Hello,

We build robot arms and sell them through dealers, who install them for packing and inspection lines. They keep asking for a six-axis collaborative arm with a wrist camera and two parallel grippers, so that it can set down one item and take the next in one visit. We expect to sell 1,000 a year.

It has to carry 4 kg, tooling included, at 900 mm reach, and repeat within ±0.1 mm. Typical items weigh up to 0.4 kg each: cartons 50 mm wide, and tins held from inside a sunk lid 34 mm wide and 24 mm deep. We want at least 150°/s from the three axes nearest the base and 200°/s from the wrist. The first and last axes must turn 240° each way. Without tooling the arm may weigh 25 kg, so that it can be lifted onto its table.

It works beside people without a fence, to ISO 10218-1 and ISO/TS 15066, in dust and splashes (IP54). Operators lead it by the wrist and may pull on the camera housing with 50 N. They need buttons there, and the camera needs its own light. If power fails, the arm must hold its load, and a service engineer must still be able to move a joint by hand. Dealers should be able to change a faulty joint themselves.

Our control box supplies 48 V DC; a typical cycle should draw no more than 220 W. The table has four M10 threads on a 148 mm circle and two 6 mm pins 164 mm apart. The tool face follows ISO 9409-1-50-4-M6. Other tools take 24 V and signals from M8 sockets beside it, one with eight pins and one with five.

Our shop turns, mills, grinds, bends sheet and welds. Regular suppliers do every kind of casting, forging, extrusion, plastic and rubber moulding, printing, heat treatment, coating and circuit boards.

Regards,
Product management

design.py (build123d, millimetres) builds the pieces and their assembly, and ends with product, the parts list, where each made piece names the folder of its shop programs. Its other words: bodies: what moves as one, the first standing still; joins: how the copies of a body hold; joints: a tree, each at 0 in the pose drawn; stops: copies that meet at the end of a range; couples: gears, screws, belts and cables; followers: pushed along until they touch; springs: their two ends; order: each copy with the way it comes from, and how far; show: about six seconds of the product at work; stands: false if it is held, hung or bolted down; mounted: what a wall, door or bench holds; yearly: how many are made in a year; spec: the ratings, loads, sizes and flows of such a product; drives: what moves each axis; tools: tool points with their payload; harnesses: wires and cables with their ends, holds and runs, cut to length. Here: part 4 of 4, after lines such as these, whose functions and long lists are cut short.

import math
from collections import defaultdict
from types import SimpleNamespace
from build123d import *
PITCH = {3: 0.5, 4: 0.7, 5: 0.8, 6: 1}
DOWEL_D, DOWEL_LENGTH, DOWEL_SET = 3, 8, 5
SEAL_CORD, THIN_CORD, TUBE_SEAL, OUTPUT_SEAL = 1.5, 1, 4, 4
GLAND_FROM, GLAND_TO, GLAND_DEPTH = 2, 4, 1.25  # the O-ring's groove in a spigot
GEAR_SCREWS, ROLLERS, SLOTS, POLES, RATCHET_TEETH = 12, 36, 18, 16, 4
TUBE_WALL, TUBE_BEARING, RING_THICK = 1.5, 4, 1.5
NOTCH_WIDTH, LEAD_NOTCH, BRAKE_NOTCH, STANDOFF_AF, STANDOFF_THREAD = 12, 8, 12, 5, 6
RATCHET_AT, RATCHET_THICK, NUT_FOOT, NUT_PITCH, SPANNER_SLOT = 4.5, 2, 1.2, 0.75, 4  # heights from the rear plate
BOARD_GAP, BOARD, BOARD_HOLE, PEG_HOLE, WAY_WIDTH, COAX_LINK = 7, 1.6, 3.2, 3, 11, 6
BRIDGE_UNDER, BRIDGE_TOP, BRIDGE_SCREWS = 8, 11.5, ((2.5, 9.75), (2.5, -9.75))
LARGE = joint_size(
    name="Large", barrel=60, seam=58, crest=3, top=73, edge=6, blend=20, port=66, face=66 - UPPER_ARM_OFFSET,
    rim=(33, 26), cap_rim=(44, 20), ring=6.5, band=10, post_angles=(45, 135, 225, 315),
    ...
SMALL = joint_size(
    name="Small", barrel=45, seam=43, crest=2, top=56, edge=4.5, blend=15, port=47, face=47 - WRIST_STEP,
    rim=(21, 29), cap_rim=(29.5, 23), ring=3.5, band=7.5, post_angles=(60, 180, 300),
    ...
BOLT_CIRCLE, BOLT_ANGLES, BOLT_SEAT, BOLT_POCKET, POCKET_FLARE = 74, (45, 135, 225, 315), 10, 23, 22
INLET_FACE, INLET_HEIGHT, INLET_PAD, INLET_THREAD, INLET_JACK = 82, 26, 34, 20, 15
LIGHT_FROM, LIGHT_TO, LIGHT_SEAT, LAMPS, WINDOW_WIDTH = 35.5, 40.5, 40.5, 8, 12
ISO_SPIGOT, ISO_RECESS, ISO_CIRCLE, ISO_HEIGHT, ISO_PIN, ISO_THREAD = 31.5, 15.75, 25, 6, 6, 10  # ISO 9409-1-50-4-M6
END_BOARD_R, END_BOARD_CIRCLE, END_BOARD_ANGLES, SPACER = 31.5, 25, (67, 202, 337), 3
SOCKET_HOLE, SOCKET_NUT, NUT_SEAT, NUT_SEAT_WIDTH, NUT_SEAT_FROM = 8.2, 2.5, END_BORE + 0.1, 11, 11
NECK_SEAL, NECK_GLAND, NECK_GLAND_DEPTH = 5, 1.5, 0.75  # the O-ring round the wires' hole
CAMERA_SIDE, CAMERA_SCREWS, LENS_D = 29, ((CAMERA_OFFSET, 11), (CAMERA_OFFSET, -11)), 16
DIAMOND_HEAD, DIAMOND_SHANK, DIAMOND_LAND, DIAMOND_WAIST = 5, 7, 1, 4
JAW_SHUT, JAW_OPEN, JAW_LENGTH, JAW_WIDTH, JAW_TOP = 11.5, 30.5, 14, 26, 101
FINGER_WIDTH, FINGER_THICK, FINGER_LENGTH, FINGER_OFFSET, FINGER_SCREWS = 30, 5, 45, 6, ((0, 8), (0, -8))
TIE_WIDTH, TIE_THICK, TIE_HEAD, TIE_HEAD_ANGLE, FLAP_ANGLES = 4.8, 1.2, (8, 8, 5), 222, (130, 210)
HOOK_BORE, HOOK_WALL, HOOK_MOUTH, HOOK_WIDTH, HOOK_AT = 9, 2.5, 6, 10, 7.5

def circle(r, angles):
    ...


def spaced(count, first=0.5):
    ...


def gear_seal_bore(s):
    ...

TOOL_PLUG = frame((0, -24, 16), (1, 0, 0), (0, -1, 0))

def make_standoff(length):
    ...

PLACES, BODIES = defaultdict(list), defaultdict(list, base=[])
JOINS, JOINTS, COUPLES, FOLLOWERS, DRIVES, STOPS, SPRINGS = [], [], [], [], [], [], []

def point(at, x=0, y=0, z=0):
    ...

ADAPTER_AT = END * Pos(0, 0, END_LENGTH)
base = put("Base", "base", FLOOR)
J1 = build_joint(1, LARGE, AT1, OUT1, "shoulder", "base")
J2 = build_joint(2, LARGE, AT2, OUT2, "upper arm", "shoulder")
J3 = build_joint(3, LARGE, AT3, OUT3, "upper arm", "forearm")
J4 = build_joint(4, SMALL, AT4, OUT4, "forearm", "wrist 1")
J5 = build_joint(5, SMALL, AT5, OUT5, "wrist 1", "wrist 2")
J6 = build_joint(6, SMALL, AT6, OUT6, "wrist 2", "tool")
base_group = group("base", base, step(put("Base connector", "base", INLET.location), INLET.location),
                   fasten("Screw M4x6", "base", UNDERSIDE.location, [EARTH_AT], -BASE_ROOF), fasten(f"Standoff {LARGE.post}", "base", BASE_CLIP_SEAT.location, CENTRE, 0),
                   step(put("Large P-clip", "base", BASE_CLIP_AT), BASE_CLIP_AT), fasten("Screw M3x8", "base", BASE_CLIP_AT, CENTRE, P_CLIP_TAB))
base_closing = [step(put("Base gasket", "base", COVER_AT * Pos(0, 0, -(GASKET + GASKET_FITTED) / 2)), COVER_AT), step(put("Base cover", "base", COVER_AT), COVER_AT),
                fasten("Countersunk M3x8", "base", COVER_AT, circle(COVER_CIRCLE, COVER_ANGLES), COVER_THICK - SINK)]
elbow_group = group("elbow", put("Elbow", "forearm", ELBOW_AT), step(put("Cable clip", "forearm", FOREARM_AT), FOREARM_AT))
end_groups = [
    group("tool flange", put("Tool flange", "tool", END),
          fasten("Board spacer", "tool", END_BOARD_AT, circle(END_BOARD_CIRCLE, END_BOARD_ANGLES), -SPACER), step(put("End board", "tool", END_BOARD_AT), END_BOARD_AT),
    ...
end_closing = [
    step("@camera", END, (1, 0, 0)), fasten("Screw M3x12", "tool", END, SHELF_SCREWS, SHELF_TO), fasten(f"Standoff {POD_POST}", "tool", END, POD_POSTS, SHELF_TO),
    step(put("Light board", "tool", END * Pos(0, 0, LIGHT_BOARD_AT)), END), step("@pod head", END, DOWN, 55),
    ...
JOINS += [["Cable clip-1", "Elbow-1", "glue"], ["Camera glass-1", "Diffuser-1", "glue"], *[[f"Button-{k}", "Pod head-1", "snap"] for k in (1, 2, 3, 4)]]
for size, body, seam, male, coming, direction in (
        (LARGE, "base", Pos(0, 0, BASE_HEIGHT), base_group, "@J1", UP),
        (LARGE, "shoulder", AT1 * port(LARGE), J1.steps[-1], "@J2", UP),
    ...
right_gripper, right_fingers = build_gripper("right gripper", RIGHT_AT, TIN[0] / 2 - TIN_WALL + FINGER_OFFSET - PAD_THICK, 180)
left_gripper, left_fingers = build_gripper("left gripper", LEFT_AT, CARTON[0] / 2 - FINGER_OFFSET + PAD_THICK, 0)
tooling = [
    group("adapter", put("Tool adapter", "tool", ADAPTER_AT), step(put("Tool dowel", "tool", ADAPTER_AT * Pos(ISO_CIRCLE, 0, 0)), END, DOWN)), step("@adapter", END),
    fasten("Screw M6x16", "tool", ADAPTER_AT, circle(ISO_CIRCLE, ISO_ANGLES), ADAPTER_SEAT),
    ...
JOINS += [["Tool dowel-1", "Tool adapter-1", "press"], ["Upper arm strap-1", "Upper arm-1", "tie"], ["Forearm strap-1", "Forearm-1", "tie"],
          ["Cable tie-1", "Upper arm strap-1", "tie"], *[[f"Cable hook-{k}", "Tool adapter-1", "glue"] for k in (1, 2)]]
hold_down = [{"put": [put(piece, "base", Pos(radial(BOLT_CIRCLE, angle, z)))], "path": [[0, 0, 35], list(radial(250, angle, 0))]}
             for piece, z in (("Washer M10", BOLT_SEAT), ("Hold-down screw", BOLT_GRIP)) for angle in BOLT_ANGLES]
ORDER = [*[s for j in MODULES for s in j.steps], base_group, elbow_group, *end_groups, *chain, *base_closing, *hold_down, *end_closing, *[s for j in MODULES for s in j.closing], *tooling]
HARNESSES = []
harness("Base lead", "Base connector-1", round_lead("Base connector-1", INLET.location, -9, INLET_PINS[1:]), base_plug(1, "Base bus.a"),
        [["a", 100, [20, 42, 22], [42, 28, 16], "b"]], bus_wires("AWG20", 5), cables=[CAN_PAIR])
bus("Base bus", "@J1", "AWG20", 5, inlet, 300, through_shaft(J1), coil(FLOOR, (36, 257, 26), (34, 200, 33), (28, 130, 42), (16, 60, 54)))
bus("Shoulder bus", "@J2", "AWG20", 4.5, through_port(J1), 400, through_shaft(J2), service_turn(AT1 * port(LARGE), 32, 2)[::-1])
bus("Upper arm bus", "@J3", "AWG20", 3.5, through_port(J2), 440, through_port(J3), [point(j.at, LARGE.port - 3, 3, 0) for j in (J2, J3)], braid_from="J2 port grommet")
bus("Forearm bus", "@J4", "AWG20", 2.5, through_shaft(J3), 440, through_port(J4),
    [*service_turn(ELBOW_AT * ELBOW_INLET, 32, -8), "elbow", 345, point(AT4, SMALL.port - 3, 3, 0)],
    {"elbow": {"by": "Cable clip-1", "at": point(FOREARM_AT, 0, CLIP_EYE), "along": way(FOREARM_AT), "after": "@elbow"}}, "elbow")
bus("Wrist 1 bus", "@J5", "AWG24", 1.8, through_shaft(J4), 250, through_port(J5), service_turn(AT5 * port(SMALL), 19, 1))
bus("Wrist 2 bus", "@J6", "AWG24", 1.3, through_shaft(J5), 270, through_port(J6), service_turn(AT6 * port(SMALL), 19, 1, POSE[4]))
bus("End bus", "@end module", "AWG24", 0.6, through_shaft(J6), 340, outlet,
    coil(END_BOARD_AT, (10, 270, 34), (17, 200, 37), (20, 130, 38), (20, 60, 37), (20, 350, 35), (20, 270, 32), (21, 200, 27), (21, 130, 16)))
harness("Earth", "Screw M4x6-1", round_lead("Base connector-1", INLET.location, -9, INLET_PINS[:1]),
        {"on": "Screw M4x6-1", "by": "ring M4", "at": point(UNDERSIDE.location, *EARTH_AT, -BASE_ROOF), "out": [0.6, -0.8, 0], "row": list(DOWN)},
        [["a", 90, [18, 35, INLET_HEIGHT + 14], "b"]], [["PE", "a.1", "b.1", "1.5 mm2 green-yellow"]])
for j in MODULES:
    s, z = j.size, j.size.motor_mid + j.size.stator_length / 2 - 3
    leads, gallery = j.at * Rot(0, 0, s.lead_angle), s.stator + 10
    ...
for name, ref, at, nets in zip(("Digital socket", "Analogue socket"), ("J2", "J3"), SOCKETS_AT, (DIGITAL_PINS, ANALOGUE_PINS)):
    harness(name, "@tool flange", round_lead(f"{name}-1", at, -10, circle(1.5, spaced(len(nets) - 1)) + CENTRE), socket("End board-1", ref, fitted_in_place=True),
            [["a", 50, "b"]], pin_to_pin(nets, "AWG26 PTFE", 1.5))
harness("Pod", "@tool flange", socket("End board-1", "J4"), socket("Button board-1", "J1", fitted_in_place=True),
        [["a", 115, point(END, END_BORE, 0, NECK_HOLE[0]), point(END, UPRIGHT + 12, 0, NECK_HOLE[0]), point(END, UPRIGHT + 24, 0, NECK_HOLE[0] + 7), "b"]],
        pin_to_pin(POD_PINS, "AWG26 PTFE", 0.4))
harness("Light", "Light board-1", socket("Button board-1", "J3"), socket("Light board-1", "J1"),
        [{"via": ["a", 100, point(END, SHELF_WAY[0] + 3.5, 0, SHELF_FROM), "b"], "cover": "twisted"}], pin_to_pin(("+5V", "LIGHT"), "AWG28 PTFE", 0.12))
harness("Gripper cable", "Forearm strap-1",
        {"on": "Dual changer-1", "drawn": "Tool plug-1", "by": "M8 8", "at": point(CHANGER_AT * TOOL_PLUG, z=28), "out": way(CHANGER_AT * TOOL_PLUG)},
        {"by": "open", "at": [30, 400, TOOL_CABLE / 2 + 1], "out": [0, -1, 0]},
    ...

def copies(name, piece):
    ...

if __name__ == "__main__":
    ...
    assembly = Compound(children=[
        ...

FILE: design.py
        *copies("Standoff 8", make_standoff(8)),  # Standoff 8
    ])


def made(material, finish, **more):
    return {"material": material, "finish": finish, **more}


def bought(name, material, finish, grams, **more):
    return {"bought": name, "material": material, "finish": finish, "grams": grams, **more}


def thread(male, d, start, end, pitch=None):
    return {"male": male, "d": d, "pitch": pitch or PITCH[d], "from": list(start), "to": list(end)}

def joint_pieces(s, motor, grams):
    reducer = f"hollow strain wave reducer size {s.gear}, {s.ratio - 1}:1, {s.gear_torque} N m on average, with crossed roller bearing"
    motor = f"frameless brushless motor {2 * s.stator} x {s.stator_length}, 48 V, {motor}, 10k NTC in the winding"
    encoder = "off-axis magnetic encoder ring"
    race_threads = [thread(False, s.screw, (*p, s.race_face), (*p, s.mouth + s.output_screw + 1)) for p in circle(s.output_circle, spaced(GEAR_SCREWS))]
    pieces = {
        "housing": made(CASTING, GREY), "cap": made("PC-ABS", "#5b5c5b plastic"), "cap band": made("silicone", "#c9cbcc plastic"),
        "seam band": made("rubber NBR", "#3c3e3e plastic"), "output flange": made(BAR, "polished aluminium"),
        "cable tube": made("alloy steel 42CrMo4", "steel"), "cable guide": made("acetal (POM)", "white plastic"), "ratchet guard": made("PA6", "black plastic"),
        "rotor shaft": made("alloy steel 42CrMo4", "steel", threads=[thread(True, s.bearing[0], (0, 0, s.deck + s.shaft_end), (0, 0, s.deck + s.thread_at - 0.8), NUT_PITCH)]),
        "brake nut": made("steel C45", "blackened steel", threads=[thread(False, s.bearing[0], (0, 0, s.tube_bearing_at), (0, 0, s.thread_at), NUT_PITCH)]),
        "rear plate": made(BAR, "aluminium"), "brake hub": made("phosphor bronze", "bronze"), "bearing retainer": made("spring steel", "blackened steel"),
        "brake button": made("silicone", "#d99a1e plastic"),
        "brake ratchet": made("spring steel", "blackened steel"), "power board": made("FR4", "#1d3550 plastic"), "control board": made("FR4", "#1d3550 plastic"),
        "outer race": bought(reducer, "steel", "steel", grams[0]), "inner race": bought(reducer, "steel", "steel", grams[1], threads=race_threads),
        "crossed rollers": bought(reducer, "steel", "chrome", grams[2]), "circular spline": bought(reducer, "steel", "blackened steel", grams[3]),
        "flexspline": bought(reducer, "steel", "steel", grams[4]), "wave generator": bought(reducer, "steel", "steel", grams[5]),
        "stator": bought(motor, "steel", "copper", grams[6]), "magnet rotor": bought(motor, "steel", "nickel", grams[7]),
        "bearing inner ring": {"bought": f"BEARING {s.bearing_name}"}, "bearing outer ring": {"bought": f"BEARING {s.bearing_name}"},
        **{f"tube bearing {side} ring": bought(f"thin ball bearing {s.tube_bearing[0]}ZZ, {2 * s.tube}x{2 * s.tube_bearing[1]:g}x{TUBE_BEARING}", "steel", "steel", grams[11])
           for side in ("inner", "outer")},
        "P-clip": bought(f"nylon P-clip for a {s.bundle} mm bundle, M3", "PA6", "white plastic", 0.3),
        "preload washer": bought(f"wave spring washer for a {s.bearing[1]} mm bore", "spring steel", "blackened steel", 0.5, flexible=True),
        "disc spring": bought("disc spring washer {} x {} x {}, {} high".format(*s.disc_spring), "spring steel", "blackened steel", grams[10], flexible=True),
        "tube seal": bought(f"radial shaft seal {2 * s.tube:g}x{2 * (s.tube + TUBE_SEAL):g}x{TUBE_SEAL} NBR", "rubber NBR", "black rubber", 1),
        "output seal": bought(f"springless radial shaft seal {2 * s.track:g}x{2 * s.seal_seat}x{OUTPUT_SEAL} NBR", "rubber NBR", "black rubber", 5),
        "seam seal": {"bought": f"ORING {2 * (s.spigot - GLAND_DEPTH):g}x{SEAL_CORD}"},
        "lip seal": bought(f"radial shaft seal {s.bearing[0]}x{s.bearing[1]}x{s.seal_width} NBR", "rubber NBR", "black rubber", 2),
        "reducer seal": {"bought": f"ORING {2 * gear_seal_bore(s):g}x{SEAL_CORD}"},
        "motor encoder ring": bought(f"{encoder}, absolute 17 bit, {2 * s.tracks[1] - 6:g} mm bore", "steel", "blackened steel", grams[8]),
        "output encoder ring": bought(f"{encoder}, absolute 19 bit, {2 * s.tube - 1} mm bore", "steel", "blackened steel", grams[9]),
        **{f"{kind} grommet": bought(f"slit strain-relief grommet for a {hole} mm hole and a {s.bundle} mm bundle", "rubber NBR", "black rubber", 0.6)
           for kind, hole in (("shaft", s.grommet), ("port", WAY_WIDTH))}}
    return {f"{s.name} {name}": piece for name, piece in pieces.items()}


CASTING, BAR, GREY, SILVER = "aluminium A356", "aluminium 6061-T6", "#5a5c5a paint", "#b4b7b9 paint"
SCREW_STANDARDS = {"Screw": "ISO4762", "Countersunk": "ISO10642", "Button-head": "ISO7380", "Washer": "ISO7089"}
GRIPPER = "rack and pinion servo grippers OnRobot 2FG7, two on a dual quick changer, 24 V, 140 N"
SOLENOID = "tubular push solenoid 11 x 18 with a 2 mm push rod, 15 ohm, pulled in by a 12 V pulse and held with 1 W"
PIECES = {
    **joint_pieces(LARGE, "1.5 N m at 10 A", (475, 360, 36, 170, 105, 240, 590, 160, 14, 8, 3.6, 3)),
    **joint_pieces(SMALL, "0.55 N m at 4.8 A", (230, 158, 14, 58, 57, 80, 140, 38, 11, 6, 2.1, 1.5)),
    "Base": made(CASTING, "#9da2a6 paint"), "Base cover": made("aluminium 5052-H32", "aluminium"), "Base gasket": made("foam", "black rubber"),
    "Upper arm": made(CASTING, GREY), "Elbow": made(CASTING, SILVER), "Forearm": made(CASTING, GREY),
    "Brake bridge": made(BAR, "aluminium"), "Brake pin": made("alloy steel 42CrMo4", "steel"), "Brake spring": made("spring steel", "steel"),
    "Brake guide": made("alloy steel 42CrMo4", "steel"), "Brake socket": made("steel C45", "steel"), "Brake buffer": made("rubber NBR", "black rubber"),
    "Finger pad": made("rubber NBR", "black rubber"),
    "End body": made(BAR, SILVER), "Light ring": made("PC", "#d5e6ee plastic"), "Tool flange": made(BAR, "anodised aluminium"),
    "Camera bracket": made(BAR, "anodised aluminium"), "Camera shelf": made(BAR, "anodised aluminium"),
    "Pod head": made("PC-ABS", SILVER), "Pod shell": made("PC-ABS", SILVER), "Diffuser": made("PC", "white plastic"), "Button": made("silicone", "#8e9294 plastic"),
    **{name: made("silicone", "#b4b7b9 plastic") for name in ("Pod seal", "Pod head gasket", "Pod front gasket")},
    "Light ring seal": {"bought": f"ORING {2 * LIGHT_SEAT:g}x{THIN_CORD}"}, "Bracket seal": {"bought": f"ORING {2 * NECK_SEAL}x{THIN_CORD}"},
    **{name: made("FR4", "#1d3550 plastic") for name in ("End board", "Button board", "Light board")},
    "Tool adapter": made(BAR, "anodised aluminium"), "Finger": made(BAR, "#1b1c1d paint"),
    "Brake solenoid": bought(SOLENOID, "steel", "blackened steel", 10, threads=[thread(True, 6, (0, 0, 0), (0, 0, BRIDGE_UNDER - BRIDGE_TOP), 0.5)]),
    "Solenoid plunger": bought(SOLENOID, "steel", "steel", 2),
    "Encoder head": bought("magnetic encoder read head in QFN-32 5 x 5, 3.3 V, SPI", "epoxy", "black plastic", 0.1),
    **{s.stacker: bought(f"board-to-board connector pair 2x{s.stack_rows}, 1.27 pitch, 7 high, 1 A a pin", "PA6", "black plastic", round(s.stack_rows / 15, 1)) for s in (LARGE, SMALL)},
    "Base connector": bought("M23 hybrid panel receptacle, 7 pins and a coax contact with SMA jack, 48 V 20 A", "brass", "nickel", 55, threads=[thread(True, INLET_THREAD, (0, 0, 0), (0, 0, -9), 1.5)]),
    **{f"{kind} socket": bought(f"M8 panel socket, {pins} pins", "brass", "nickel", 5, threads=[thread(True, 8, (0, 0, 0), (0, 0, -10), 1)]) for kind, pins in (("Digital", 8), ("Analogue", 5))},
    "Socket nut": bought("panel nut M8x1, 10 across flats", "brass", "nickel", 0.9, threads=[thread(False, 8, (0, 0, 0), (0, 0, SOCKET_NUT), 1)]),
    "Camera": bought("colour camera 5 MP with lens, GMSL2 link at 3 Gb/s and 1 W of power on one coax", "aluminium", "black plastic", 75, threads=[thread(False, 3, (0, y, 0), (0, y, 6)) for _, y in CAMERA_SCREWS]),
    "Camera glass": bought("cover glass 20 x 1.1", "glass", "clear", 1),
    "Dual changer": bought(GRIPPER, "aluminium", "#b9bbbc paint", 410,
                           threads=[thread(False, 8, point(TOOL_PLUG), point(TOOL_PLUG, z=-7), 1)]),
    "Tool plug": bought("M8 cable plug, 8 pins", "TPU", "#3f7fae plastic", 8, threads=[thread(True, 8, (0, 0, 0), (0, 0, -7), 1)]),
    "Gripper body": bought(GRIPPER, "aluminium", "#b9bbbc paint", 950), "Gripper front": bought(GRIPPER, "PA6", "black plastic", 35),
    "Gripper pinion": bought(GRIPPER, "steel", "steel", 7),
    "Gripper jaw": bought(GRIPPER, "aluminium", "#2a2b2c paint", 35, threads=[thread(False, 4, (*p, JAW_TOP), (*p, JAW_TOP - 9)) for p in FINGER_SCREWS]),
    "Upper arm strap": bought("hook-and-loop cable strap 20 x 350", "fabric", "black fabric", 5),
    "Forearm strap": bought("hook-and-loop cable strap 20 x 280", "fabric", "black fabric", 4),
    "Cable tie": bought(f"cable tie {TIE_WIDTH} x 370", "PA6", "white plastic", 2),
    "Cable hook": bought(f"self-adhesive cable hook for {HOOK_MOUTH} to {HOOK_BORE} mm", "PA6", "black plastic", 1.2),
    "Hold-down screw": bought("socket head screw M10x30, class 8.8", "steel", "zinc steel", 28),
    "Tin": bought("sample tin", "aluminium", "#b2b4b3 paint", 60, prop=True), "Carton": bought("sample carton", "card", "#a3a3a3 paint", 30, prop=True),
    "Dowel": {"bought": f"ISO2338 {DOWEL_D}x{DOWEL_LENGTH}"},
    "Tool dowel": bought(f"diamond locating pin, hardened, head {ISO_PIN} g6 x {DIAMOND_HEAD}, press-fit shank {ISO_PIN} m6 x {DIAMOND_SHANK}", "steel", "steel", 2.1),
    "Cable clip": bought("self-adhesive cable clip for 4.5 to 5 mm", "PA6", "white plastic", 0.6),
    "Board spacer": bought(f"round spacer M3 x {SPACER}", "PA6", "white plastic", 0.1)}
for name in PLACES:
    kind, _, size = name.partition(" ")
    if kind in SCREW_STANDARDS:
        PIECES[name] = {"bought": f"{SCREW_STANDARDS[kind]} {size}"}
    elif kind == "Standoff":
        length = int(size)
        PIECES[name] = bought(f"hexagon spacer M3 x {length}, male-female", "brass", "nickel", round(0.17 * length, 1),
                              threads=[thread(True, 3, (0, 0, 0), (0, 0, -STANDOFF_THREAD)), thread(False, 3, (0, 0, length), (0, 0, max(1.5, length - 9)))])
    elif "bought" not in PIECES[name]:
        PIECES[name]["folder"] = name.lower().replace(" ", "_")

product = {
    "name": "Six-axis collaborative robot arm with wrist camera and two parallel grippers",
    "yearly": 1000,
    "pieces": PIECES, "bodies": BODIES, "joins": JOINS, "joints": JOINTS, "stops": STOPS, "couples": COUPLES, "followers": FOLLOWERS, "springs": SPRINGS,
    "drives": DRIVES, "harnesses": HARNESSES, "order": ORDER,
    # The rated 4 kg include the tooling: at the rated 900 mm J2 then holds 107 N m; stretched as far as it goes, 119 of its rated 129 N m.
    "tools": [{"on": "Tool flange-1", "at": point(ADAPTER_AT), "payload_kg": 4}],
    "stands": False, "mounted": [base, *(f"Hold-down screw-{k}" for k in (1, 2, 3, 4))],  # the four screws go into the table
    "show": [
        {"move": {"J1": -75, "J2": 22, "J3": -5, "J4": -17, "J5": -60, "J6": -35}, "seconds": 1.6},
        {"move": {"J2": 0, "J3": -25, "J4": 25}, "seconds": 0.8},
        {"move": {"J1": 30, "J6": 145}, "seconds": 1.4},
        {"move": {"J2": 22, "J3": -5, "J4": -17}, "seconds": 0.8},
        {"move": {"right gripper": -10, "left gripper": 10}, "seconds": 0.4},
        {"move": {"right gripper": 0, "left gripper": 0}, "seconds": 0.4},
        {"move": {"J1": 0, "J2": 0, "J3": 0, "J4": 0, "J5": 0, "J6": 0}, "seconds": 1.4}],
    "spec": {"grams": 22600 + 3000,  # the arm, and adapter, changer and grippers
             "volts": 48, "watts": 220, "ip": 54, "mates": [["Tool flange-1", f"PCD {2 * ISO_CIRCLE}"], [base, f"PCD {2 * BOLT_CIRCLE}"]]}}
